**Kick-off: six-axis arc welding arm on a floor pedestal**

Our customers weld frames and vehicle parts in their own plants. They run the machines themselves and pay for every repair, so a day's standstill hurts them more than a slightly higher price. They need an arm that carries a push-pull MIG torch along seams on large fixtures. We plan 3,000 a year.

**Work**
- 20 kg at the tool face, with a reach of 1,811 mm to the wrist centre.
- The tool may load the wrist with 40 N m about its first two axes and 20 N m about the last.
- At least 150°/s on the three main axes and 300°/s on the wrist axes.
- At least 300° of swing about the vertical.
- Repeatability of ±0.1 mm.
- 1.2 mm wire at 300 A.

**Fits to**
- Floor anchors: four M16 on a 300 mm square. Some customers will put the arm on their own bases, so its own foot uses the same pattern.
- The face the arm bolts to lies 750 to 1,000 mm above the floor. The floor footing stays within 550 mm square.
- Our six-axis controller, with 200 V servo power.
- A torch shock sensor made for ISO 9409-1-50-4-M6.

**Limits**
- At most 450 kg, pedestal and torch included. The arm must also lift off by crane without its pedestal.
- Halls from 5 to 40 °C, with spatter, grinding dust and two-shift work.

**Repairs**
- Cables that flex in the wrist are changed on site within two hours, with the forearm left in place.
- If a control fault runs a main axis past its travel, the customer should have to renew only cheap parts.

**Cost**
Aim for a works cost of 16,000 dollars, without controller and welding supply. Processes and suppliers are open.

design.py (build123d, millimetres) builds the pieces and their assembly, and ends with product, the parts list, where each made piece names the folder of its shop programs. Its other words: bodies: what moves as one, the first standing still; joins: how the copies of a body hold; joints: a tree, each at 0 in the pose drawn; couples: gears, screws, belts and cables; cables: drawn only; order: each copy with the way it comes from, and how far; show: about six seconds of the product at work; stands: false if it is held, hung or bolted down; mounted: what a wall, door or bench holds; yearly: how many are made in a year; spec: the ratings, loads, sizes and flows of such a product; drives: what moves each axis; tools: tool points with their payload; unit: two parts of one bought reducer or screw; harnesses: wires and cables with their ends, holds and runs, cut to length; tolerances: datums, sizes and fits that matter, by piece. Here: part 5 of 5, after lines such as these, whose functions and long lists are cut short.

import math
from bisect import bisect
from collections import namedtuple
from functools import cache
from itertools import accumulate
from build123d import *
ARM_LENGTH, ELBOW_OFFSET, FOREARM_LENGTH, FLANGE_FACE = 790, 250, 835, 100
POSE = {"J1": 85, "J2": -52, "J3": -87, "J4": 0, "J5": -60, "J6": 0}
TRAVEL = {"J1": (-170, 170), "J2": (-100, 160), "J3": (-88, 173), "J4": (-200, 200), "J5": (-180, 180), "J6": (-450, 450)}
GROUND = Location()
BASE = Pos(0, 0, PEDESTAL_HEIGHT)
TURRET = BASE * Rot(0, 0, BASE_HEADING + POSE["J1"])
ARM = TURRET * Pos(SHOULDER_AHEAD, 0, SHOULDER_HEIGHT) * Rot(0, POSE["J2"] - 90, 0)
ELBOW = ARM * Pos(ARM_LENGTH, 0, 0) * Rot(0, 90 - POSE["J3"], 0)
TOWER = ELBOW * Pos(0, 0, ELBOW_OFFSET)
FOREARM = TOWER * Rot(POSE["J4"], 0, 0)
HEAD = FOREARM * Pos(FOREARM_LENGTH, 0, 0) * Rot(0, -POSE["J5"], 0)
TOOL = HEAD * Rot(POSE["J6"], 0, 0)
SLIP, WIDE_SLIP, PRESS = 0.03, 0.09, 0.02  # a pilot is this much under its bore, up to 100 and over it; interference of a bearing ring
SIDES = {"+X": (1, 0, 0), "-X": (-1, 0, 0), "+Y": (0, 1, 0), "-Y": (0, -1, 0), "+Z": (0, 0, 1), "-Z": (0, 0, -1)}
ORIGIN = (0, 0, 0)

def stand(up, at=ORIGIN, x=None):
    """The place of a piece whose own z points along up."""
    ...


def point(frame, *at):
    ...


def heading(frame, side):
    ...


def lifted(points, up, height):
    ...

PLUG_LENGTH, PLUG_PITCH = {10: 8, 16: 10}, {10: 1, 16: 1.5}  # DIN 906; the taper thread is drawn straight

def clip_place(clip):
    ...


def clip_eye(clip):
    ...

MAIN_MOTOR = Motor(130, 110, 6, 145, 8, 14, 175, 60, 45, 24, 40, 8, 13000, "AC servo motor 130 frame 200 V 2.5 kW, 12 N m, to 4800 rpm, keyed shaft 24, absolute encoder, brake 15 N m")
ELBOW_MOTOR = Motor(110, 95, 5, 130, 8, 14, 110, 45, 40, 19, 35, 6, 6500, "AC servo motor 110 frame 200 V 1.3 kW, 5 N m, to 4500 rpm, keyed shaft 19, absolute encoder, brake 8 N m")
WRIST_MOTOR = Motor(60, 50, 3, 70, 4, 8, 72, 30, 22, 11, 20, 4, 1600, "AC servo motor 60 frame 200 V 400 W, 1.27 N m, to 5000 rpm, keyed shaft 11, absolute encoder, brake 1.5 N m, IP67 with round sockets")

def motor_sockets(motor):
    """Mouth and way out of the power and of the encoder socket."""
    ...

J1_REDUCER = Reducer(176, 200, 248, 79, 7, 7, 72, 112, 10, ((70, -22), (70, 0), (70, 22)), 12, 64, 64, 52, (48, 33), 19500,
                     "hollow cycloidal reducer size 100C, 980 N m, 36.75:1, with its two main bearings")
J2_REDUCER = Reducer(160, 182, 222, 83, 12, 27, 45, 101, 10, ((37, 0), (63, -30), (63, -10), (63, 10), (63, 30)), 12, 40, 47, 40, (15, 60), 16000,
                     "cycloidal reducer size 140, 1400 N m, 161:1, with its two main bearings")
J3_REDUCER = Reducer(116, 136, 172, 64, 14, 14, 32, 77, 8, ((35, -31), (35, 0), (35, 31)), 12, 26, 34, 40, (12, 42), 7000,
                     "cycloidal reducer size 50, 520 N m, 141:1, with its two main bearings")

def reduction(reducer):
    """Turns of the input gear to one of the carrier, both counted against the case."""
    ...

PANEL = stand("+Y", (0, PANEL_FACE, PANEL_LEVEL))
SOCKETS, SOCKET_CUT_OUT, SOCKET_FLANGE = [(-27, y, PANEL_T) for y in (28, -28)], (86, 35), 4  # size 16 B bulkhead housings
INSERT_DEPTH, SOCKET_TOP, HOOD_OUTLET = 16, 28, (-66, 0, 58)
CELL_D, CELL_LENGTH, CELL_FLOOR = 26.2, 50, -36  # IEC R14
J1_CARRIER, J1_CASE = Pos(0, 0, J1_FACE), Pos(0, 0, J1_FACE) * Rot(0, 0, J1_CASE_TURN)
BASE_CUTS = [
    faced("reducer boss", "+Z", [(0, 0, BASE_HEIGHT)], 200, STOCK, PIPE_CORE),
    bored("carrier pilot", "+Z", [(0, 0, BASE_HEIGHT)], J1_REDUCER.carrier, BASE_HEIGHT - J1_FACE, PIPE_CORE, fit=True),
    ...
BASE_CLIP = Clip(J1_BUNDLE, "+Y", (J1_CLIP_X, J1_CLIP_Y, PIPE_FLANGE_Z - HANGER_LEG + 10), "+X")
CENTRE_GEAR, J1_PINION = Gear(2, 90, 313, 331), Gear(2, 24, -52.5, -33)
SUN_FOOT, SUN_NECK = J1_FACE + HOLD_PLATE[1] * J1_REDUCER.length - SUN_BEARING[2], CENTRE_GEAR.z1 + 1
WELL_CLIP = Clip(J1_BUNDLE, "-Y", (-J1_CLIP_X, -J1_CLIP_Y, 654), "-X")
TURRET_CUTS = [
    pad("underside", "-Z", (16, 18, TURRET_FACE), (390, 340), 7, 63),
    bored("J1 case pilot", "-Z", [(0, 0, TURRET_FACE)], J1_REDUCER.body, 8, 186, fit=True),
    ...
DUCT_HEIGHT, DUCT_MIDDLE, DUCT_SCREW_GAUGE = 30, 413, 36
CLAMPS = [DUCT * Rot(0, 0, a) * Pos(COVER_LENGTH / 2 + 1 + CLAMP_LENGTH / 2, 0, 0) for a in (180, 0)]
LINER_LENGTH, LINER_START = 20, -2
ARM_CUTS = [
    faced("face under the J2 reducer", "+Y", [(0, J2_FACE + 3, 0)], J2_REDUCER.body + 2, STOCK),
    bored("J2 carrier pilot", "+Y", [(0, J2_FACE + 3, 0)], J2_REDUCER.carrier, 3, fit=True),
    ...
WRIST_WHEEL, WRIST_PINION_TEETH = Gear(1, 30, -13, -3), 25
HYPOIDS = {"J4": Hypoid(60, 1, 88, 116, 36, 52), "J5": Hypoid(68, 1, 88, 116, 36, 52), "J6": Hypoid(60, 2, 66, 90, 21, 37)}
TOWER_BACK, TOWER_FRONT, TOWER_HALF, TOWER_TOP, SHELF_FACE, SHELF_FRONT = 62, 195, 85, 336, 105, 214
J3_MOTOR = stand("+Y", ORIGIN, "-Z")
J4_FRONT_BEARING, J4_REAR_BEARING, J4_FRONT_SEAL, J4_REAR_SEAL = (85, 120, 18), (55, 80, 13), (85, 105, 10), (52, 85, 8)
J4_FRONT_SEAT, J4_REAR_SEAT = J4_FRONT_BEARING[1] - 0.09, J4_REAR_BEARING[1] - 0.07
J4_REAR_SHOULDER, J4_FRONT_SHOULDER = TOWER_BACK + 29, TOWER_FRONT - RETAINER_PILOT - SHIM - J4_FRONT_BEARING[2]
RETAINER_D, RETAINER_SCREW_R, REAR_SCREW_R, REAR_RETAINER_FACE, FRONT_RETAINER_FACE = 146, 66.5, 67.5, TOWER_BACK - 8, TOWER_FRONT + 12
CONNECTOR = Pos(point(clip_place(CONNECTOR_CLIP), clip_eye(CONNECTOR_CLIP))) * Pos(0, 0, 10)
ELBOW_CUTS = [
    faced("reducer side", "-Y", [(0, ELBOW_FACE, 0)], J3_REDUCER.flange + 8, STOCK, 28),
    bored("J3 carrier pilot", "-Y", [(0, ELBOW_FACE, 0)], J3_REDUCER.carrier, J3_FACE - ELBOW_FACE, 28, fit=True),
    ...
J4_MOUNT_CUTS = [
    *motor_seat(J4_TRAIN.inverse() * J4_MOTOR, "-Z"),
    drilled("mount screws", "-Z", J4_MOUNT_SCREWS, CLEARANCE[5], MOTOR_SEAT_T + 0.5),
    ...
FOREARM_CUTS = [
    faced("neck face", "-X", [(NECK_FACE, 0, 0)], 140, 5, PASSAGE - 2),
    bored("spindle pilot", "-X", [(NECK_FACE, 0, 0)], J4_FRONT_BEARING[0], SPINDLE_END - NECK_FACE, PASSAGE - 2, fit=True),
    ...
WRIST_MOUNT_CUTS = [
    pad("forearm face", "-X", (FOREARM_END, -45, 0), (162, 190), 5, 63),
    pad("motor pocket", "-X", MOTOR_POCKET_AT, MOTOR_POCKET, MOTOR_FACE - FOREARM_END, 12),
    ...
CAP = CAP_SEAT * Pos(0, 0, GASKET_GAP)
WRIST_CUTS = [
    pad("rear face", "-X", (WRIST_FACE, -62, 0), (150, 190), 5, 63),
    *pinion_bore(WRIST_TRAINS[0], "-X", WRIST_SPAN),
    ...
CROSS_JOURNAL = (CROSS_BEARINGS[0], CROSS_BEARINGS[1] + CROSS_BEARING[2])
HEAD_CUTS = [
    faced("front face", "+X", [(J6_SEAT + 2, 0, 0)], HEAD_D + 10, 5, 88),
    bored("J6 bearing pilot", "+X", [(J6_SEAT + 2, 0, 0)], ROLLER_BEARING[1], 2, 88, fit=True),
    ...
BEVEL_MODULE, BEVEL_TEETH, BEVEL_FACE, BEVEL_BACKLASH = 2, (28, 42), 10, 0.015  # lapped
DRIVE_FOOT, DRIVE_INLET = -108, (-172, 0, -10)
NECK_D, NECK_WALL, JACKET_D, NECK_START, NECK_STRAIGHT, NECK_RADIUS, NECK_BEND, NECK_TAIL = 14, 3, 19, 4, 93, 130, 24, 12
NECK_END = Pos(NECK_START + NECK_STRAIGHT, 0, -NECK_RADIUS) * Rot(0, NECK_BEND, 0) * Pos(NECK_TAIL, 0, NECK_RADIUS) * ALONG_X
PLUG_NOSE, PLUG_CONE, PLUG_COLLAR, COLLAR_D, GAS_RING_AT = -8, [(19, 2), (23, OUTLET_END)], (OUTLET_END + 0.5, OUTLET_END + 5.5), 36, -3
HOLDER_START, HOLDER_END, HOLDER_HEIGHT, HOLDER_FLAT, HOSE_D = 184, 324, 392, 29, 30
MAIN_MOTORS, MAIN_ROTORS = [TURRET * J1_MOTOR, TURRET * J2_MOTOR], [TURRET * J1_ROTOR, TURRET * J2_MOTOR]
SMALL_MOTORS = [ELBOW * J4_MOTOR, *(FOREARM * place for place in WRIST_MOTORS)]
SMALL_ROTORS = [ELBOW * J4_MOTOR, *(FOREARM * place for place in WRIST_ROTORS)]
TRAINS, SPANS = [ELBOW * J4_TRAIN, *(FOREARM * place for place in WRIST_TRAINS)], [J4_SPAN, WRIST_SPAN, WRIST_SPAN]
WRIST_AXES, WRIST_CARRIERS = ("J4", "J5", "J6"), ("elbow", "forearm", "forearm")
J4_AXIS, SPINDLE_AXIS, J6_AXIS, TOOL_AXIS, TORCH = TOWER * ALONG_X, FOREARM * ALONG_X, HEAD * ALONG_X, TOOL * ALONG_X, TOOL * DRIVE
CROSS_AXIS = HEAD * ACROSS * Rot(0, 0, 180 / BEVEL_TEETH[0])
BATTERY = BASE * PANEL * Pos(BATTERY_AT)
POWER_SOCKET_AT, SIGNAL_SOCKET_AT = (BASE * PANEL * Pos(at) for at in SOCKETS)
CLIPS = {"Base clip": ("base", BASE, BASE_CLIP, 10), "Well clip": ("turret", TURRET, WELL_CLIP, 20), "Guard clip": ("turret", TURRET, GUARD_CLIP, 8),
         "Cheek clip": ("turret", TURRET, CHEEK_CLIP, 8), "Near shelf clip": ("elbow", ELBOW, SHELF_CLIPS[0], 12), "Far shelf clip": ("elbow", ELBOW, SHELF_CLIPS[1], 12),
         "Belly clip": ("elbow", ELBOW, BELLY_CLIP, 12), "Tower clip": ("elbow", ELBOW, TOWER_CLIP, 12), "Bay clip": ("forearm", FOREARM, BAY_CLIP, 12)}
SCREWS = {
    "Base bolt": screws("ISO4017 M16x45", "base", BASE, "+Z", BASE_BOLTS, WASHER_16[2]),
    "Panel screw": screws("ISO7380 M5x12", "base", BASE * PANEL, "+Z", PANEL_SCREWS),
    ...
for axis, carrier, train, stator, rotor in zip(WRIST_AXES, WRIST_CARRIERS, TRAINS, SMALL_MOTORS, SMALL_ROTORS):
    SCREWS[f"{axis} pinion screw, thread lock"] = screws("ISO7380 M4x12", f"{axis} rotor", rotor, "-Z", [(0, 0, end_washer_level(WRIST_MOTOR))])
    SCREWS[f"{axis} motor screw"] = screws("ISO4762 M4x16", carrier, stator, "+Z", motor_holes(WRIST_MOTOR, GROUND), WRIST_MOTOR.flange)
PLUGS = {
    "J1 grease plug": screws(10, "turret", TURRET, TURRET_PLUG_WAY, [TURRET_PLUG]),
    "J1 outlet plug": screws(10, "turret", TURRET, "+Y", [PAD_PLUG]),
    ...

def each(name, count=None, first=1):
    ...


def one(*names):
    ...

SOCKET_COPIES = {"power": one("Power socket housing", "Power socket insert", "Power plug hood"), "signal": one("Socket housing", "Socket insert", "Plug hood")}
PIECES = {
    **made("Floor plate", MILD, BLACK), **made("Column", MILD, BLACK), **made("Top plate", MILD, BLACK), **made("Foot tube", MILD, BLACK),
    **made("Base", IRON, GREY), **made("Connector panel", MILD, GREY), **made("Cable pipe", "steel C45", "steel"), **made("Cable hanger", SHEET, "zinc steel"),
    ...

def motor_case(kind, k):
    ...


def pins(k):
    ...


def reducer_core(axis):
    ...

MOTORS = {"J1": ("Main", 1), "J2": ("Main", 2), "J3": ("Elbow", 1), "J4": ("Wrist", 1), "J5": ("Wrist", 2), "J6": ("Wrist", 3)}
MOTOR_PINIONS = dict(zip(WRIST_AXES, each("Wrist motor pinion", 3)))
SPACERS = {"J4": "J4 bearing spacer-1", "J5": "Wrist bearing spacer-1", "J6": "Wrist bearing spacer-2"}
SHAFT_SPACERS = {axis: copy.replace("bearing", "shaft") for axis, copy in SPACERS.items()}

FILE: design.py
BODIES = {
    "base": one("Floor plate"),
    "turret": [*one("Turret", "J1 reducer case", "J1 reducer O-ring", "Pipe seal", "Eye bolt", "Cable guard", "Cable mast", "Well clip spacer", "J2 reducer case", "J2 reducer O-ring"),
               *one("Sun bearing outer ring", "Sun bearing shim", "J1 stop pin", "J1 buffer"), *motor_case("Main", 1), *motor_case("Main", 2), *each("Main motor O-ring", 2)],
    "lower arm": [*one("Lower arm", "Harness cover", "J3 reducer case", "J3 reducer O-ring", "J2 carrier O-ring", "J2 stop pin", "J2 buffer", "J3 stop pin", "J3 buffer"),
                  *reducer_core("J2"), *each("Harness clamp", 2), *each("Clamp liner", 2), *each("Duct spacer", 8)],
    "elbow": [*one("Elbow housing", "Elbow motor O-ring", "J4 motor mount", "J4 motor cover", "J4 front bearing outer ring", "J4 rear bearing outer ring", "J4 front retainer",
                   "J4 rear retainer", "J4 front seal", "J4 rear seal", "Hose bracket", "Hose holder", "J3 carrier O-ring", "J3 pressure ring", "J4 front shim"),
              *one("Elbow socket", "Elbow plug", "Connector clip", "Connector clip spacer"), *reducer_core("J3"), *motor_case("Elbow", 1), *each("Retainer O-ring", 2), *pins(1)],
    "forearm": [*one("Forearm", "J4 spindle", "J4 hypoid ring gear", "J4 front bearing inner ring", "J4 rear bearing inner ring", "Forearm gasket", "Forearm cover", "Wrist motor mount",
                     "Wrist housing", "Wrist cap gasket", "Wrist cap", "J5 bearing outer ring", "J5 seal", "J4 rear shim", "J4 ring shim", "Spindle nut, thread lock", "J4 cable bush"), *pins(2), *pins(3)],
    "wrist head": [*one("Wrist head", "J5 bearing inner ring", "J5 hypoid ring gear", "Ring shim", "Head seal", "Cup spacer", "J6 bearing outer ring", "J6 seal ring", "Flange seal"),
                   *each("Cross bearing outer ring", 2), *each("Cross bearing shim", 2)],
    "flange": [*one("Tool flange", "Bevel wheel", "J6 bearing inner ring", "Tool dowel", "Torch adapter", "Shock sensor", "Shock sensor band", "Torch bracket", "Torch drive body", "Torch drive lid",
                    "Torch drive motor", "Torch neck", "Neck sleeve", "Union nut", "Gas diffuser", "Nozzle insulator", "Contact tip", "Gas nozzle",
                    "Index pin", "Gas O-ring", "Neck plug", "Neck jacket", "Neck ferrule"), "Ring shim-2", *each("Torch dowel", 4)],
    "J1 sun": one("J1 input gear", "J1 centre gear", "J1 input bearing inner ring", "Sun bearing inner ring"),
    "J1 rotor": one("Main motor rotor", "J1 pinion", "J1 pinion washer"),
    "J2 rotor": ["Main motor rotor-2", "J2 input gear-1"],
    "J3 rotor": one("Elbow motor rotor", "J3 input gear"),
    "cross shaft": [*one("Cross shaft", "Cone spacer", "J6 ring shim", "J6 hypoid ring gear", "Bevel pinion", "Cross shaft washer"), *each("Cross bearing inner ring", 2)],
}
for k, (axis, carrier) in enumerate(zip(WRIST_AXES, WRIST_CARRIERS), 1):
    BODIES[carrier] += [*motor_case("Wrist", k), f"Wrist motor O-ring-{k}", f"Bearing lock ring-{k}", f"Pinion shim-{k}", SPACERS[axis], f"Tail bearing outer ring-{k}",
                        *each("Pinion bearing outer ring", 2, 2 * k - 1)]
    BODIES[f"{axis} pinion shaft"] = [f"{axis} hypoid pinion-1", SHAFT_SPACERS[axis], f"Wheel key-{k}", f"Wrist spur wheel-{k}", f"Wheel nut, thread lock-{k}", f"Tail bearing inner ring-{k}",
                                      *each("Pinion bearing inner ring", 2, 2 * k - 1)]
    BODIES[f"{axis} rotor"] = [f"Wrist motor rotor-{k}", MOTOR_PINIONS[axis], f"Pinion washer-{k}"]
for name, group in (SCREWS | PLUGS).items():
    BODIES[group.body] += each(name)
for name, (body, *_) in CLIPS.items():
    BODIES[body] += one(name)


def hinge(name, on, moves, frame, axis):
    travel = {"range": [end - POSE[name] for end in TRAVEL[name]]} if name in TRAVEL else {}
    return {"name": name, "type": "hinge", "on": on, "moves": moves, "at": point(frame, ORIGIN), "axis": heading(frame, axis), **travel}


# ---------------------------------------------------------------- order of assembly
def put(copies, frame, side, travel):
    return {"put": [copies] if isinstance(copies, str) else copies, "from": heading(frame, side), "travel": travel}


def lead_in(copies, frame, *moves):
    """Several straight moves, each (side, length), from the place outward."""
    return {"put": copies, "path": [tuple(Vector(heading(frame, side)) * far) for side, far in moves]}


def drive_in(*names):
    """The steps that put in these groups of screws or plugs."""
    length = lambda name: int(SCREWS[name].size.rpartition("x")[2]) if name in SCREWS else PLUG_LENGTH[PLUGS[name].size]
    return [put(each(name), (SCREWS | PLUGS)[name].places[0], "+Z", length(name) + 2) for name in names]


def aside(name, *steps_):
    return {"group": name, "steps": list(steps_)}


def start(*copies):
    return {"put": list(copies)}


def rings(bearing, k=1):
    return [f"{bearing} inner ring-{k}", f"{bearing} outer ring-{k}"]


def fit_clip(name):
    """The two clips between arm and J1 motor come in from behind, as do their screws."""
    _, frame, clip, _ = CLIPS[name]
    if name in ("Well clip", "Guard clip"):
        return [lead_in(one(piece), frame, (clip.up, 55), ("-X", 250)) for piece in (name, f"{name} screw")]
    return [put(f"{name}-1", frame, clip.up, 60), *drive_in(f"{name} screw")]

def fit_motor(axis, place, gear, screw, travel):
    """The motor gets its O-ring and gear on the bench, and goes in along its shaft."""
    kind, k = MOTORS[axis]
    return [aside(f"{axis} motor", start(*motor_case(kind, k), f"{kind} motor rotor-{k}"), put(f"{kind} motor O-ring-{k}", place, "-Z", 60),
                  *(put(copy, place, "-Z", 60) for copy in gear), put(each(screw), place, "-Z", 120)),
            *([lead_in([f"@{axis} motor"], FOREARM, ("-X", travel), ("-Y", 100)), lead_in(each(f"{axis} motor screw"), FOREARM, ("-X", 140), ("-Y", 100))] if axis in ("J5", "J6")
              else [put(f"@{axis} motor", place, "+Z", travel), *drive_in(f"{axis} motor screw")])]


def pinion_group(axis):
    k, train = MOTORS[axis][1], TRAINS[MOTORS[axis][1] - 1]
    return aside(f"{axis} pinion", start(f"{axis} hypoid pinion-1"), put(rings("Pinion bearing", 2 * k - 1), train, "-Z", 160),
                 put(rings("Pinion bearing", 2 * k), train, "-Z", 160), put(SHAFT_SPACERS[axis], train, "-Z", 160), put(SPACERS[axis], train, "-Z", 160),
                 put(rings("Tail bearing", k), train, "-Z", 45))


def fit_pinion(axis):
    k, train = MOTORS[axis][1], TRAINS[MOTORS[axis][1] - 1]
    return [put(f"Pinion shim-{k}", train, "-Z", 150), put(f"@{axis} pinion", train, "-Z", 210), put(f"Bearing lock ring-{k}", train, "-Z", 35),
            put(f"Wheel key-{k}", train, "+X", 8), put(f"Wrist spur wheel-{k}", train, "-Z", 30), put(f"Wheel nut, thread lock-{k}", train, "-Z", 20)]


def fit_wrist_motor(axis):
    k = MOTORS[axis][1]
    return fit_motor(axis, SMALL_ROTORS[k - 1], [MOTOR_PINIONS[axis], f"Pinion washer-{k}"], f"{axis} pinion screw, thread lock", 60)


# The harness is threaded before its clips, clamps and covers are closed; the cabinet's two plugs go on only on site; grease and oil are left out
ORDER = [
    start("Floor plate-1"), put("Column-1", GROUND, "+Z", 50), put("Top plate-1", GROUND, "+Z", 50), put("Foot tube-1", GROUND, "-Y", 120),
    put(each("Anchor stud", 4), GROUND, "+Z", 60), put(each("Anchor washer", 4), GROUND, "+Z", 40), put(each("Anchor nut", 4), GROUND, "+Z", 40),
    aside("sun", start("J1 input gear-1"), put("J1 centre gear-1", BASE, "+Z", 40), *drive_in("Centre gear screw, thread lock"), put(rings("Sun bearing"), BASE, "+Z", 30)),
    aside("J1 reducer", start("J1 reducer case-1", *reducer_core("J1"), *rings("J1 input bearing")), put("J1 reducer O-ring-1", BASE, "+Z", 60), put("@sun", BASE, "+Z", 60)),
    aside("base", start("Base-1"), put("J1 carrier O-ring-1", BASE, "+Z", 30), put("J1 stop block-1", BASE, "+Z", 45)),
    aside("hanger", start("Cable hanger-1"), put("Base clip nut-1", BASE, "-Y", 20)),
    aside("swivel", start("Turret-1"), put("Pipe seal-1", BASE, "-Z", 70), put("Sun bearing shim-1", BASE, "-Z", 60),
          put("@J1 reducer", BASE, "-Z", 60), *drive_in("J1 case screw"), put("J1 stop pin-1", BASE, "+Z", 170), put("J1 buffer-1", BASE, "-Z", 30),
          put("@base", BASE, "-Z", 40), *drive_in("J1 carrier screw"), put("Pipe O-ring-1", BASE, "-Z", 200),
          put("Cable pipe-1", BASE, "-Z", 370), *drive_in("Pipe screw"), put("@hanger", BASE, "-Z", 200), *drive_in("Hanger screw")),
    put("@swivel", BASE, "+Z", 50), put(each("Base washer", 4), BASE, "+Z", 20), *drive_in("Base bolt"),
    put("Eye bolt-1", BASE, "+Z", 30), put("Cable mast-1", TURRET, "+Y", 30), *drive_in("Mast screw, thread lock"),
    put("Cable guard-1", TURRET, "-Y", 30), *drive_in("Guard screw, thread lock"),
    aside("J2 reducer", start("J2 reducer case-1", *reducer_core("J2")), put("J2 reducer O-ring-1", TURRET, "+Y", 60)),
    put("@J2 reducer", TURRET, "-Y", 140), *drive_in("J2 case screw"),
    aside("lower arm", start("Lower arm-1"), put(one("J2 stop pin", "J3 stop pin"), ARM, "+Y", 115), put(one("J2 buffer", "J3 buffer", "J2 carrier O-ring"), ARM, "+Y", 50)),
    put("@lower arm", ARM, "-Y", 100), *drive_in("J2 carrier screw"),
    *fit_motor("J2", MAIN_ROTORS[1], one("J2 input gear"), "J2 input screw, thread lock", 120),
    *fit_motor("J1", MAIN_ROTORS[0], one("J1 pinion", "J1 pinion washer"), "J1 pinion screw, thread lock", 360),
    aside("J3 reducer", start("J3 reducer case-1", *reducer_core("J3")), put("J3 reducer O-ring-1", ARM, "-Y", 50)), put("@J3 reducer", ARM, "+Y", 60), *drive_in("J3 case screw"),
    pinion_group("J4"),
    aside("spindle", start("J4 spindle-1"), put(rings("J4 front bearing"), TOWER, "-X", 140)),
    aside("front retainer", start("J4 front retainer-1"), put("J4 front seal-1", TOWER, "-X", 20), put("Retainer O-ring-1", TOWER, "-X", 20)),
    aside("rear retainer", start("J4 rear retainer-1"), put(rings("J4 rear bearing"), TOWER, "-X", 45), put("Retainer O-ring-2", TOWER, "+X", 45)),
    aside("elbow", start("Elbow housing-1"), put("J3 carrier O-ring-1", ELBOW, "-Y", 30),
          put("@spindle", TOWER, "+X", 170), put("J4 front shim-1", TOWER, "+X", 30), put("@front retainer", TOWER, "+X", 30),
          *drive_in("Front retainer screw"), put("J4 ring shim-1", TOWER, "-X", 110), put("J4 hypoid ring gear-1", TOWER, "-X", 110), put("Forearm-1", TOWER, "+X", 20),
          put(each("Spindle screw"), TOWER, "-X", 180), put("J4 rear shim-1", TOWER, "-X", 45), put("@rear retainer", TOWER, "-X", 50), *drive_in("Rear retainer screw"),
          *(put(copy, TOWER, "-X", 35) for copy in one("Spindle nut, thread lock", "J4 rear seal", "J4 cable bush")), *fit_pinion("J4"), put(pins(1), ELBOW, "-Z", 20),
          put("J4 motor mount-1", ELBOW, "-Z", 40), *drive_in("J4 mount screw")),
    put("@elbow", ARM, "+Y", 60), put("J3 pressure ring-1", ARM, "+Y", 60), *drive_in("J3 carrier screw"),
    *fit_motor("J3", ELBOW * J3_MOTOR, one("J3 input gear"), "J3 input screw, thread lock", 150), *fit_wrist_motor("J4"),
    put(pins(2), FOREARM, "+X", 20), put("Wrist motor mount-1", FOREARM, "+X", 20), put(each("Mount screw"), FOREARM, "+X", 80),
    aside("seal ring", start("J6 seal ring-1"), put("Flange seal-1", HEAD, "-X", 30)),
    aside("flange", start("Tool flange-1"), put("@seal ring", HEAD, "-X", 150), put(rings("J6 bearing"), HEAD, "-X", 140), put("Ring shim-2", HEAD, "-X", 130),
          put("Bevel wheel-1", HEAD, "-X", 130), *drive_in("Flange screw")),
    aside("cross shaft", start("Cross shaft-1"), put("Cross bearing shim-2", HEAD, "+Y", 50), put(rings("Cross bearing", 2), HEAD, "+Y", 50), put(one("Cone spacer", "Cup spacer"), HEAD, "+Y", 35),
          put(rings("Cross bearing"), HEAD, "+Y", 35)),
    aside("head", start("Wrist head-1"), put("Head seal-1", HEAD, "-X", 20), put("Cross bearing shim-1", HEAD, "-Y", 30), put("@cross shaft", HEAD, "-Y", 40),
          lead_in(one("Bevel pinion"), HEAD, ("+Y", 35), ("+X", 110)),
          put("Cross shaft washer-1", HEAD, "+Y", 30), put(each("Bevel pinion screw, thread lock"), HEAD, "+Y", 115),
          put("@flange", HEAD, "+X", 130), *drive_in("Seal ring screw", "Head plug")),
    pinion_group("J5"), pinion_group("J6"),
    aside("wrist", start("Wrist housing-1"), put("J5 seal-1", FOREARM, "-Y", 60), put(rings("J5 bearing"), FOREARM, "+Y", 30), *drive_in("J5 bearing screw"), put("@head", FOREARM, "+Y", 70),
          put("Ring shim-1", FOREARM, "-Y", 60), put("J5 hypoid ring gear-1", FOREARM, "-Y", 60), *drive_in("Head screw"), *fit_pinion("J5"), *fit_pinion("J6"),
          put("J6 ring shim-1", FOREARM, "-Y", 40), put("J6 hypoid ring gear-1", FOREARM, "-Y", 40),
          *drive_in("J6 ring screw, thread lock"), put("Wrist cap gasket-1", FOREARM, "-Y", 50), put("Wrist cap-1", FOREARM * CAP, "+Z", 40),
          *drive_in("Cap screw"), put(pins(3), FOREARM, "-X", 20)),
    put("@wrist", FOREARM, "+X", 30), *(lead_in(each("Wrist screw", count, first), FOREARM, ("-X", 78), (side, 60)) for count, first, side in ((3, 1, "-Y"), (2, 4, "+Y"))),
    *fit_wrist_motor("J5"), *fit_wrist_motor("J6"),
    aside("elbow connector", start(*one("Elbow socket", "Elbow plug")), put("Connector clip-1", ELBOW, "-Z", 60)),
    put("Connector clip spacer-1", ELBOW, "+Y", 20), put("@elbow connector", ELBOW, "+Y", 40), *drive_in("Connector clip screw"),
    put("Well clip spacer-1", TURRET, "-Y", 60), *(step for name in CLIPS for step in fit_clip(name)),
    *(lead_in([copy], BASE, ("-Z", 100), ("+Y", 200)) for copy in ("Earth washer-2", "Base earth screw-1")),
    put(each("Duct spacer", 4, 5), ARM, "-Y", 20), put(each("Clamp liner", 2), ARM, "-Y", 20), put(each("Harness clamp", 2), ARM, "-Y", 40), put(each("Duct screw", 4, 5), ARM, "-Y", 45),
    aside("panel", start("Connector panel-1"), *(put(copies, BASE, "+Y", 30) for copies in SOCKET_COPIES.values()), put("Battery box-1", BASE, "+Y", 70),
          put("Earth washer-1", BASE, "-Y", 10), *drive_in("Socket screw", "Earth screw")),
    put("@panel", BASE, "+Y", 60), *drive_in("Panel screw"),
    *drive_in(*(name for name in PLUGS if name != "Head plug")),
    put(each("Cell", 4), BASE, "+Y", 70), put("Battery lid-1", BASE, "+Y", 30), *drive_in("Battery lid screw"),
    put(each("Duct spacer", 4), ARM, "-Y", 20), put("Harness cover-1", ARM, "-Y", 40), put(each("Duct screw", 4), ARM, "-Y", 45),
    put("J4 motor cover-1", ELBOW, "-Z", 200), *drive_in("J4 cover screw"),
    put("Forearm gasket-1", FOREARM, "-Y", 60), put("Forearm cover-1", FOREARM, "-Y", 60), *drive_in("Cover edge screw", "Cover end screw"),
    put("Tool dowel-1", TOOL, "+X", 20), put("Torch adapter-1", TOOL, "+X", 20), *drive_in("Adapter screw"), put(one("Shock sensor", "Shock sensor band"), TOOL, "+X", 20), *drive_in("Sensor screw"),
    aside("neck", start("Torch neck-1"), put("Neck plug-1", TORCH, "-X", 30), put("Gas diffuser-1", TORCH * NECK_END, "+Z", 20),
          {"put": one("Neck sleeve"), "along": "Torch neck-1"}, {"put": one("Neck jacket"), "along": "Torch neck-1"}),
    aside("insulator", start("Nozzle insulator-1"), put("Neck ferrule-1", TORCH * NECK_END, "-Z", 20)),
    aside("torch bracket", start("Torch bracket-1"), put(each("Torch dowel", 2), TOOL, "-X", 10), put(each("Torch dowel", 2, 3), TORCH, "+Z", 10)),
    aside("torch", start(*one("Torch drive body", "Torch drive lid")), put("Torch drive motor-1", TORCH, "-X", 30), *drive_in("Torch motor screw"),
          put(one("Index pin", "Gas O-ring"), TORCH, "+X", 25), put("@torch bracket", TORCH, "-Z", 20), *drive_in("Torch drive screw")),
    put("@torch", TOOL, "+X", 20), *drive_in("Torch bracket screw"), put("@neck", TORCH, "+X", 30),
    lead_in(one("Union nut"), TORCH, *((heading(Rot(0, share * NECK_BEND, 0), "+X"), far) for share, far in ((0, 77), (0.25, 27), (0.75, 27), (1, 100)))),
    *(put(copy, TORCH * NECK_END, "+Z", 70) for copy in ("@insulator", "Contact tip-1", "Gas nozzle-1")),
    put("Hose bracket-1", ELBOW, "+Z", 20), *drive_in("Hose bracket screw, thread lock"), put("Hose holder-1", ELBOW, "-Y", 70), *drive_in("Holder screw"),
]


# ---------------------------------------------------------------- wiring
# Rails, all from the controller's cabinet through the two sockets in the base:
#   servo power, 200 V three-phase, one amplifier for each axis: 12 A to J1 and J2, 7 A to J3, 2.8 A to J4, J5 and J6;
#   brake release, 24 V, 1 A for each main axis and 0.3 A for each wrist axis, in the same cable as the motor's phases and earth;
#   encoder supply, 5 V, 0.2 A for each axis, with its data pair and its battery pair in a screened cable; the screen goes through a pin of its own to the cabinet's earth.
# Each rail has its fuse in the cabinet. Earth reaches every motor's case by a core of its own, on which that cable's screen is ended too,
# and the base and the panel each by a wire with a ring on a serrated washer.
# The four cells in the base give each encoder 6 V, through the fuse in their box and a pair of leads of its own, while the cabinet is off.
# J5 and J6 pass through the connector on the elbow. From there they are loose fine wires and a thin screened data pair each, which bear the 580 degrees a metre of J4.
# The stop buttons, in cabinet and pendant, cut servo power and brake release.
# The torch drive and the shock sensor belong to the welding supply, and are fed through its hose pack.
MOTOR_AMPS = {MAIN_MOTOR: (12, 1), ELBOW_MOTOR: (7, 1), WRIST_MOTOR: (2.8, 0.3)}  # phase, brake
# Axis, cores, diameter and the motor's pins. J1 and J2 take single wires, in a sleeve or conduit from the base clip on; J3 takes two thin cables side by side, which outlast a thick one in the loops.
POWER_CABLES = [("J3", "5x0.5", 5.7, "12345"), ("J3", "5x0.5", 5.7, "12346"), *((axis, "6x0.34", 5.5, "123456") for axis in WRIST_AXES)]
WIRED = dict(zip(MOTORS, zip([MAIN_MOTOR] * 2 + [ELBOW_MOTOR] + [WRIST_MOTOR] * 3, [*MAIN_MOTORS, ELBOW * J3_MOTOR, *SMALL_MOTORS])))


def motor_ends(axis):
    (kind, k), (motor, place) = MOTORS[axis], WIRED[axis]
    plugs = (("encoder", "push-pull 6"), ("encoder", "M8 8")) if motor is WRIST_MOTOR else (("brake", "M23 6"), ("encoder", "M12 8"))
    return {f"{axis} {use}": {"on": f"{kind} motor {part}-{k}", "by": plug, "at": point(place, mouth), "out": heading(place, out), "row": heading(place, "+X" if axis == "J4" else "+Y"),
                              "keyed": "marked with its axis and cut to length", **({"exit": heading(ELBOW, "+Y")} if axis == "J4" else {})}
            for use, (part, plug), (mouth, out) in zip(("power", "encoder"), plugs, motor_sockets(motor))}


def power_cores(axis):
    """Net, socket pin, motor pin, colour and amps."""
    amps, brake = MOTOR_AMPS[WIRED[axis][0]]
    return on_pins(axis, [(f"{axis} U", "red", amps), (f"{axis} V", "white", amps), (f"{axis} W", "black", amps), ("PE", "green-yellow", 0), (f"{axis} BK+", "brown", brake), (f"{axis} BK-", "blue", brake)])


def cable_cores(axis, motor_pins):
    """Cores that share a pin share its current."""
    shared = "".join(cable[3] for cable in POWER_CABLES if cable[0] == axis)
    return [[net, a, b, colour, amps / shared.count(b)] for net, a, b, colour, amps in power_cores(axis) if b in motor_pins]


def signal_cores(axis):
    return on_pins(axis, [("+5V", "red", 0.2), ("0V", "black", 0.2), (f"{axis} RD+", "white", 0.02), (f"{axis} RD-", "green", 0.02),
                          ("+6V", "brown", 0.01), ("BAT-", "blue", 0.01), ("PE", "screen", 0)])


def on_pins(axis, nets):
    return [[net, str(len(nets) * list(MOTORS).index(axis) + pin), str(pin), colour, amps] for pin, (net, colour, amps) in enumerate(nets, 1)]


def sleeved(*via, cover="braid"):
    return {"via": list(via), "cover": cover}


def hold(frame, at, along, piece=None):
    return {"at": point(frame, at), "along": heading(frame, along), **({"by": piece} if piece else {})}


def led(frame, *points):
    return [point(frame, p) for p in points]


def clip_holds(names):
    return {name: hold(frame * clip_place(clip), clip_eye(clip), "+Y", f"{name}-1") for name, (_, frame, clip, _) in CLIPS.items() if name in names}


def elbow_end(half, other, mate, side):
    return {"on": other, "drawn": half, "by": "M23 26", "amps": 7.5, "mates": f"{mate}.elbow",
            "at": point(ELBOW * CONNECTOR, ORIGIN), "out": heading(ELBOW, (0, 0, side))}


FOREARM_AXES, WRIST_CLIPS = ("J5", "J6"), ("Tower clip", "Bay clip")
ELBOW_PINS = {"J5 power": 0, "J6 power": 6, "J5 encoder": 12, "J6 encoder": 19}  # contacts of the elbow's connector that come before each group


def arm_cable(kind, d, source, end, cores):
    """A cable from the base to a motor, or to that motor's contacts at the elbow."""
    return {"kind": kind, "d": d, "from": source, "to": "elbow" if end in ELBOW_PINS else end,
            "cores": [[net, a, str(int(b) + ELBOW_PINS.get(end, 0)), colour, amps] for net, a, b, colour, amps in cores]}


def from_elbow(end, cores):
    return [[net, str(int(b) + ELBOW_PINS[end]), b, colour, amps] for net, _, b, colour, amps in cores]


def in_data_pair(core):
    return "RD" in core[0] or core[3] == "screen"


ARM_HARNESS = {
    "name": "Arm", "after": "@elbow connector",
    "ends": {
        **{name: {"on": SOCKET_COPIES[name][0], "drawn": SOCKET_COPIES[name][1], "by": f"heavy-duty {ways}", "amps": amps, "keyed": "coding pins",
                  "at": point(place, 0, 0, -INSERT_DEPTH), "out": SIDES["-Y"]}
           for name, place, ways, amps in (("power", POWER_SOCKET_AT, 40, 16), ("signal", SIGNAL_SOCKET_AT, 72, 10))},
        "elbow": elbow_end("Elbow socket-1", "Elbow plug-1", "Wrist", -1),
        "earth": {"on": "Earth screw-1", "after": "Earth screw-1", "by": "ring M4", "at": point(SCREWS["Earth screw"].places[0], ORIGIN), "out": SIDES["-X"], "row": SIDES["-Y"]},
        "base earth": {"on": "Base earth screw-1", "after": "Base earth screw-1", "by": "ring M4", "at": point(SCREWS["Base earth screw"].places[0], ORIGIN), "out": SIDES["+X"], "row": SIDES["-Z"]},
        "battery": {"on": "Battery box-1", "by": "lead", "at": point(BATTERY, 0, 20, CELL_FLOOR - 2), "out": SIDES["-Y"], "row": SIDES["+X"], "pitch": 2},
        **{name: end for axis in MOTORS if axis not in FOREARM_AXES for name, end in motor_ends(axis).items()}},
    "holds": {
        **clip_holds(CLIPS.keys() - WRIST_CLIPS),
        **{name: hold(ARM * CLAMPS[k], (LINER_START + LINER_LENGTH / 2, 0, DUCT_HEIGHT / 2), "+X", f"Clamp liner-{k + 1}") for k, name in enumerate(("Lower clamp", "Upper clamp"))},
        "base fork": hold(BASE, (-6, 62, 22), "+Y"), "turret fork": hold(TURRET, (54, 170, 572), "+Y")},
    "runs": [
        ["power", 125, "base fork"], ["signal", 160, "base fork"], ["battery", 125, "signal"], ["earth", 120, *led(BASE * PANEL, (-60, 0, -18), (-52, 14, -46)), "power"],
        ["base earth", 235, *led(BASE, (5, 65, 170), (5, 95, 90), (-20, 125, 60)), "power"],
        ["base fork", 101, *led(BASE, (-2, 18, 34)), "Base clip"],
        sleeved("Base clip", WELL_CLIP.seat[2] - BASE_CLIP.seat[2] + 8, *led(BASE, (0, 0, 270)), "Well clip", cover="sleeve"),
        sleeved("Well clip", 160, *led(TURRET, (8, 5, 686), (32, 21, 699), (57, 37, 682)), "Cheek clip", cover="sleeve"),
        sleeved("Cheek clip", 174, *led(TURRET, (63, 59, 588), (58, 107, 572)), "turret fork", cover="conduit 16"),
        sleeved("turret fork", 265, *led(TURRET, (55, 260, 572), (5, 308, 571)), "J1 power", cover="conduit 10"),
        sleeved("turret fork", 220, *led(TURRET, (45, 235, 595), (0, 265, 618)), "J1 encoder"),
        sleeved("turret fork", 405, *led(TURRET, (52, 235, 525), (48, 245, 400), (100, 245, 328)), "J2 power", cover="conduit 10"),
        sleeved("turret fork", 395, *led(TURRET, (62, 275, 530), (66, 297, 420), (108, 297, 364)), "J2 encoder"),
        sleeved("Well clip", 339, *led(TURRET, (-12, -5, 694), (-42, -16, 706), (-74, -30, 684), (-80, -38, 600)), "Guard clip", cover="ties"),
        ["Guard clip", 605, *led(TURRET, (-78, -70, 405), (-55, -150, 362), (5, -196, 335), (85, -205, 390), (112, -205, 470), (104, -202, 535)), "Lower clamp"],
        {"via": ["Lower clamp", 606, "Upper clamp"], "cover": "ties", "in": "Harness cover-1"},
        ["Upper clamp", 495, *led(ELBOW, (-12, -205, 10), (-18, -212, 50), (40, -205, 86), (130, -180, 94), (205, -130, 100)), "Near shelf clip",
         81, "Far shelf clip", 88, *led(ELBOW, (220, 66, 96)), "Belly clip"],
        sleeved("Belly clip", 450, *led(ELBOW, (110, 105, 60), (85, 130, -60), (70, 132, -170), (30, 132, -185)), "J3 power"),
        sleeved("Belly clip", 415, *led(ELBOW, (110, 125, 70), (80, 172, -40), (60, 175, -135), (25, 175, -142)), "J3 encoder"),
        ["Belly clip", 270, *led(ELBOW, (138, 62, 78), (134, 36, 58), (138, 20, 10), (165, 22, -45)), "J4 power"],
        sleeved("Belly clip", 265, *led(ELBOW, (134, 62, 84), (131, 36, 70), (128, 20, 10), (150, 22, -45)), "J4 encoder"),
        sleeved("Belly clip", 156, *led(ELBOW, (140, 90, 98), (128, 109, 140)), "elbow")],
    "wires": [[net, f"battery.{k}", f"signal.{pin}", f"AWG26 {colour} flex", amps]
              for k, (net, pin, _, colour, amps) in enumerate((core for axis in MOTORS for core in signal_cores(axis) if core[0] in ("+6V", "BAT-")), 1)]
             + [[net, f"power.{a}", f"{axis} power.{b}", f"AWG{20 if 'BK' in net else 12} {colour} PTFE flex", amps] for axis in ("J1", "J2") for net, a, b, colour, amps in power_cores(axis)]
             + [["PE", f"power.{pin}", f"{end}.1", "2.5 mm2 green-yellow"] for pin, end in ((39, "earth"), (40, "base earth"))],
    "cables": [*(arm_cable(f"{size} screened thin-wall robot cable", d, "power", f"{axis} power", cable_cores(axis, used)) for axis, size, d, used in POWER_CABLES),
               *(arm_cable("6x0.14 screened twisted-pair thin-wall robot cable", 4.6, "signal", f"{axis} encoder", signal_cores(axis)) for axis in MOTORS)],
}

WRIST_HARNESS = {
    "name": "Wrist", "after": "@elbow connector",
    "ends": {"elbow": elbow_end("Elbow plug-1", "Elbow socket-1", "Arm", 1), **{name: end for axis in FOREARM_AXES for name, end in motor_ends(axis).items()}},
    "holds": clip_holds(WRIST_CLIPS),
    "runs": [
        sleeved("elbow", 116, *led(ELBOW, (128, 109, 250), (114, 103, 275)), "Tower clip"),
        sleeved("Tower clip", 505, *led(TOWER, (34, 82, 28), (14, 46, 16), (26, 12, 4), (56, 1, 0), (150, 0, 0), (235, -10, 0), (275, -37, 0), (335, -42, 0)), "Bay clip"),
        *(["Bay clip", length, f"{axis} {use}"] for axis in FOREARM_AXES for use, length in (("power", 62), ("encoder", 76)))],
    "wires": [*([net, f"elbow.{a}", f"{axis} power.{b}", f"AWG22 {colour} PTFE flex 600 V", amps]
                for axis in FOREARM_AXES for net, a, b, colour, amps in from_elbow(f"{axis} power", power_cores(axis))),
              *([net, f"elbow.{a}", f"{axis} encoder.{b}", f"AWG26 {colour} PTFE flex", amps]
                for axis in FOREARM_AXES for net, a, b, colour, amps in from_elbow(f"{axis} encoder", (core for core in signal_cores(axis) if not in_data_pair(core))))],
    "cables": [{"kind": "2x0.14 screened twisted-pair PTFE robot cable", "d": 3, "from": "elbow", "to": f"{axis} encoder",
                "cores": from_elbow(f"{axis} encoder", filter(in_data_pair, signal_cores(axis)))} for axis in FOREARM_AXES],
}


def hose(d, finish, *stations):
    frames = {"base": GROUND, "elbow": ELBOW, "forearm": FOREARM, "flange": TORCH}
    return {"d": d, "finish": finish, "through": [[body, point(frames[body], at), heading(frames[body], along)] for body, at, along in stations]}


# The welding supply's hose packs hang loose outside the arm; their cores, gas hose and far ends are left out
RUBBER = "black rubber"
HOSES = [
    hose(34, RUBBER, ("base", (-205, 215, 830), (-0.3, 0.5, -1)), ("base", (-245, 330, 680), (-0.2, 0.3, -1)), ("base", (-378, 364, 439), (-0.7, 0, -0.7)), ("base", (-440, 345, 310), (0.3, -0.6, -0.7)),
         ("base", (-366, 233, 215), (0.1, -0.6, -0.8)), ("base", (-410, 186, 175), (-1, 0, 0.4)), ("base", (-506, 195, 438), (-0.2, 0, 1)),
         ("base", (-522, 196, 987), (0.07, 0, 1)), ("base", (-475, 192, 1575), (0.05, 0, 1)), ("elbow", (118, 215, -110), (-0.2, 0.2, 1)), ("elbow", (75, 215, 90), (-0.4, -0.5, 1))),
    hose(18, RUBBER, ("elbow", (75, 215, 90), (-0.4, -0.5, 1)), ("elbow", (22, 20, 146), (0, -1, 0.3)), ("elbow", (28, -38, 240), "+Z"), ("elbow", (52, -30, 352), (0.6, 0.2, 1)),
         ("elbow", (HOLDER_START, 0, HOLDER_HEIGHT + 5), "+X")),
    hose(8, "#7a1c16 plastic", ("elbow", (75, 215, 90), (-0.4, -0.5, 1)), ("elbow", (40, 20, 140), (0, -1, 0.1)), ("elbow", (44, -58, 235), "+Z"), ("elbow", (66, -40, 348), (0.8, 0.3, 1)),
         ("elbow", (HOLDER_START, -6, HOLDER_HEIGHT - 9), "+X")),
    hose(12, RUBBER, ("elbow", (-120, 10, 385), "+X"), ("elbow", (HOLDER_START, 7, HOLDER_HEIGHT - 6), "+X")),
    hose(HOSE_D, RUBBER, ("elbow", (HOLDER_END, 0, HOLDER_HEIGHT), "+X"), ("elbow", (470, 50, 362), (1, 0.4, -0.5)), ("forearm", (700, 120, 20), (1, 0.1, -0.1)),
         ("forearm", (865, 110, 52), (1, -0.3, 0.4)), ("flange", (-322, 30, -22), (0.4, -0.5, 0.6)), ("flange", DRIVE_INLET, "+X")),
    hose(8, RUBBER, ("elbow", (HOLDER_END + 4, 10, HOLDER_HEIGHT - 22), (1, 0, -0.2)), ("elbow", (470, 50, 338), (1, 0.4, -0.4)), ("forearm", (700, 142, 10), (1, 0.1, -0.1)),
         ("forearm", (865, 132, 52), (1, -0.3, 0.4)), ("flange", (-318, 40, 8), (0.6, -0.5, 0.5)), ("flange", (-119, 0, 20), "+X")),
    hose(5, RUBBER, ("flange", (-175, 0, -62), "-X"), ("flange", (-194, 0, -45), "+Z"), ("flange", (-172, 0, -28), "+X")),
    hose(6, RUBBER, ("flange", (-175, 0, -86), "-X"), ("flange", (-192, 0, -116), (0.4, 0, -1)), ("flange", (-150, -38, -122), (1, 0, -0.1)), ("flange", (-140, -52, -158), (-1, 0, -0.3))),
]
# The steel spiral that guides the wire from the drive to the contact tip; the gas flows round it
NECK_LINER = hose(4, "steel", ("flange", (PLUG_NOSE, 0, 0), "+X"), ("flange", (NECK_START + NECK_STRAIGHT, 0, 0), "+X"),
                  *(("flange", point(NECK_END, 0, 0, z), heading(NECK_END, "+Z")) for z in (-NECK_TAIL, 49)))
# The cabinet's two connection cables hang from their plugs, and end on the floor
CONNECTION_CABLES = [
    hose(d, RUBBER, ("base", point(BASE * PANEL * Pos(at), HOOD_OUTLET), "-X"), ("base", (upper, 275, 780), (-0.2, 0.1, -1)), ("base", (lower, 290, 350), "-Z"),
         ("base", (-160, 290, 76), (0.6, 0, -0.7)), ("base", (end, 400, d / 2), "+Y"))
    for at, d, upper, lower, end in zip(SOCKETS, (15, 20), (-150, -135), (-241, -188), (-80, -55))]


def seats(cuts, datum, *notes, position=0.06):
    """A drawing's first datum, and the fits and pin holes that are held in position to it."""
    face = next(cut for cut in cuts if cut.note == datum)
    return {"general": "ISO 2768-mK", "datums": [point(stand(face.up, face.points[0]), face.d / 2 - 2, 0, -face.depth), point(stand(face.up, face.points[0]), face.d / 2, 0, -face.depth / 2)],
            "features": [{"at": p, "d": cut.d, "size": (0, 0.04) if cut.d == J4_FRONT_SEAT else "H8" if cut.d > 100 else "H7", "position": position}
                         for cut in cuts if cut.note in (datum, *notes) for p in lifted(cut.points, cut.up, -cut.depth / 2)]}


TOLERANCES = {
    "Base": seats(BASE_CUTS, "carrier pilot", "pipe pilot", "stop block"),
    "Turret": seats(TURRET_CUTS, "J1 case pilot", "sun bearing", "J1 motor pilot", "J2 case pilot", "J2 motor pilot"),
    "Lower arm": seats(ARM_CUTS, "J2 carrier pilot", "J3 case pilot", position=0.15),  # no gears mesh across this length; the controller is given it as measured
    "Elbow housing": seats(ELBOW_CUTS, "front bearing", "J3 carrier pilot", "J3 motor pilot", "rear retainer pilot", "pinion bearings", "J4 mount dowels"),
    "J4 motor mount": seats(J4_MOUNT_CUTS, "motor pilot", "dowel hole"),
    "J4 rear retainer": {"general": "ISO 2768-mK", "datums": [(0, RETAINER_D / 2 - 2, TOWER_BACK), (0, (J4_FRONT_BEARING[1] - SLIP) / 2, TOWER_BACK + 7)],
                         "features": [{"at": (0, 0, TOWER_BACK + 7), "d": J4_FRONT_BEARING[1] - SLIP, "size": "h7"},
                                      {"at": (0, 0, J4_REAR_SHOULDER - 6), "d": J4_REAR_SEAT, "size": "H6", "position": 0.03}]},
    "Forearm": seats(FOREARM_CUTS, "spindle pilot", "mount dowels"),
    "Wrist motor mount": seats(WRIST_MOUNT_CUTS, "motor pilot", "wrist dowel hole"),
    "Wrist housing": seats(WRIST_CUTS, "J5 bearing pilot", "J5 seal", "pinion bearings", "dowels"),
    "Wrist head": seats(HEAD_CUTS, "J6 bearing pilot", "cross shaft bearing"),
}

RATINGS = {"J1": (900, 2400, 195), "J2": (1400, 3500, 175), "J3": (520, 1300, 180), "J4": (60, 170, 360), "J5": (68, 170, 360), "J6": (40, 110, 550)}
SPUR_RATIO = WRIST_WHEEL.teeth / WRIST_PINION_TEETH

product = {
    "name": "Six-axis arc welding robot arm on a pedestal",
    "yearly": 3000,
    "pieces": PIECES,
    "bodies": BODIES,

    # The bolted faces that hold oil and have no O-ring or gasket (J4 mount, spindle end, wrist housing, rings of the J5 and J6 bearings), and the screws through them,
    # get a liquid sealant, which is no join and is left out
    "joins": [
        *([a, b, "weld"] for a, b in (one("Column", "Floor plate"), one("Top plate", "Column"), one("Foot tube", "Floor plate"))),  # MAG fillet welds
        *([a, b, "press"] for a, b in (one("Pipe seal", "Turret"), one("J4 front seal", "J4 front retainer"), one("J4 rear seal", "J4 rear retainer"), one("Head seal", "Wrist head"),
                                       one("Flange seal", "J6 seal ring"), one("J4 front bearing inner ring", "J4 spindle"), one("J4 rear bearing outer ring", "J4 rear retainer"), one("J4 cable bush", "J4 spindle"),
                                       one("J4 front bearing outer ring", "Elbow housing"), one("J5 seal", "Wrist housing"), one("Bevel pinion", "Cross shaft"), one("Tool dowel", "Tool flange"),
                                       one("Sun bearing inner ring", "J1 input gear"), one("Index pin", "Torch drive lid"), one("Neck ferrule", "Nozzle insulator"))),
        *([ring, "Cross shaft-1", "press"] for ring in each("Cross bearing inner ring", 2)),
        *([pin, "Torch bracket-1", "press"] for pin in each("Torch dowel", 4)),
        *([a, b, "press"] for a, b in (one("J1 stop pin", "Turret"), one("J1 stop block", "Base"), one("J2 stop pin", "Lower arm"), one("J3 stop pin", "Lower arm"), one("Base clip nut", "Cable hanger"))),
        *([a, b, "press"] for a, b in (one("J1 buffer", "J1 stop pin"), one("J2 buffer", "J2 stop pin"), one("J3 buffer", "J3 stop pin"))),  # stretched on
        *([pin, f"{seat}-1", "press"] for k, seat in enumerate(("Elbow housing", "Forearm", "Wrist housing"), 1) for pin in pins(k)),
        [*one("Connector clip", "Elbow socket"), "clamp"],
        *([liner, clamp, "glue"] for liner, clamp in zip(each("Clamp liner", 2), each("Harness clamp", 2))),
        *([ring, f"{WRIST_AXES[k // 2]} hypoid pinion-1", "press"] for k, ring in enumerate(each("Pinion bearing inner ring", 6))),
        *([ring, f"{axis} hypoid pinion-1", "press"] for axis, ring in zip(WRIST_AXES, each("Tail bearing inner ring", 3))),
        *([copy, "Torch neck-1", "solder"] for copy in one("Neck plug", "Gas diffuser")),  # silver brazed with a flame, not soft soldered
    ],
    # The ranges are the bare arm's; with the torch and its hose pack, the controller is set to less at the wrist
    "joints": [
        hinge("J1", "base", "turret", TURRET * J1_CARRIER, "+Z"), hinge("J2", "turret", "lower arm", ARM, "+Y"), hinge("J3", "lower arm", "elbow", ELBOW, "-Y"),
        hinge("J4", "elbow", "forearm", TOWER * Pos(TOWER_FRONT, 0, 0), "+X"), hinge("J5", "forearm", "wrist head", HEAD, "-Y"), hinge("J6", "wrist head", "flange", HEAD * Pos(FLANGE_FACE, 0, 0), "+X"),
        hinge("J1 sun", "turret", "J1 sun", TURRET * Pos(0, 0, SUN_NECK), "+Z"), hinge("J1 rotor", "turret", "J1 rotor", MAIN_ROTORS[0], "+Z"),
        hinge("J2 rotor", "turret", "J2 rotor", MAIN_ROTORS[1], "+Z"), hinge("J3 rotor", "elbow", "J3 rotor", ELBOW * J3_MOTOR, "+Z"),
        hinge("cross shaft", "wrist head", "cross shaft", CROSS_AXIS * Pos(0, 0, CROSS_JOURNAL[0]), "+Z"),
        *(hinge(f"{axis} pinion shaft", carrier, f"{axis} pinion shaft", train, "+Z") for axis, carrier, train in zip(WRIST_AXES, WRIST_CARRIERS, TRAINS)),
        *(hinge(f"{axis} rotor", carrier, f"{axis} rotor", rotor, "-Z") for axis, carrier, rotor in zip(WRIST_AXES, WRIST_CARRIERS, SMALL_ROTORS)),
    ],
    "couples": [
        {"follows": "J1 sun", "drive": "J1", "ratio": -reduction(J1_REDUCER), "between": one("J1 input gear", "J1 reducer carrier"), "unit": True},
        {"follows": "J1 rotor", "drive": "J1 sun", "ratio": -CENTRE_GEAR.teeth / J1_PINION.teeth, "between": one("J1 pinion", "J1 centre gear")},
        {"follows": "J2 rotor", "drive": "J2", "ratio": reduction(J2_REDUCER), "between": one("J2 input gear", "J2 crankshaft"), "unit": True},
        {"follows": "J3 rotor", "drive": "J3", "ratio": 1 - reduction(J3_REDUCER), "between": one("J3 input gear", "J3 crankshaft"), "unit": True},
        *({"follows": f"{axis} pinion shaft", "drive": ring, "ratio": HYPOIDS[axis].teeth / HYPOIDS[axis].starts, "between": one(f"{axis} hypoid pinion", f"{axis} hypoid ring gear"), "unit": True}
          for axis, ring in zip(WRIST_AXES, ("J4", "J5", "cross shaft"))),
        # J5 turns the cross shaft too, which the J6 motor makes up for; a couple has one driver
        {"follows": "cross shaft", "drive": "J6", "ratio": -BEVEL_TEETH[1] / BEVEL_TEETH[0], "between": one("Bevel pinion", "Bevel wheel")},
        *({"follows": f"{axis} rotor", "drive": f"{axis} pinion shaft", "ratio": -SPUR_RATIO, "between": [MOTOR_PINIONS[axis], f"Wrist spur wheel-{k}"]} for k, axis in enumerate(WRIST_AXES, 1)),
    ],
    "drives": [{"joint": axis, "by": [f"{kind} motor stator-{k}", f"{kind} motor rotor-{k}"], **dict(zip(("rated", "peak", "speed"), RATINGS[axis])), "brake": True,
                **({"with": "J5"} if axis == "J6" else {})} for axis, (kind, k) in MOTORS.items()],
    "tools": [{"on": "Tool flange-1", "at": point(TOOL, FLANGE_FACE, 0, 0), "payload_kg": 20}],
    "harnesses": [ARM_HARNESS, WRIST_HARNESS],
    "cables": [*HOSES, NECK_LINER, *CONNECTION_CABLES],
    "order": ORDER,
    "tolerances": TOLERANCES,
    "show": [
        {"move": {"J1": -80, "J2": 62, "J3": 62, "J4": 35, "J5": 12, "J6": -50}, "seconds": 1.6},
        {"move": {"J1": -178, "J2": 74, "J3": 78, "J4": -35, "J5": 22, "J6": 50}, "seconds": 2.8, "steady": True},
        {"move": {"J1": 0, "J2": 0, "J3": 0, "J4": 0, "J5": 0, "J6": 0}, "seconds": 1.8},
    ],
    "stands": False,
    "mounted": ["Floor plate-1", *each("Anchor stud", 4)],
    "spec": {"grams": 400000, "volts": 200, "watts": 1000},
}
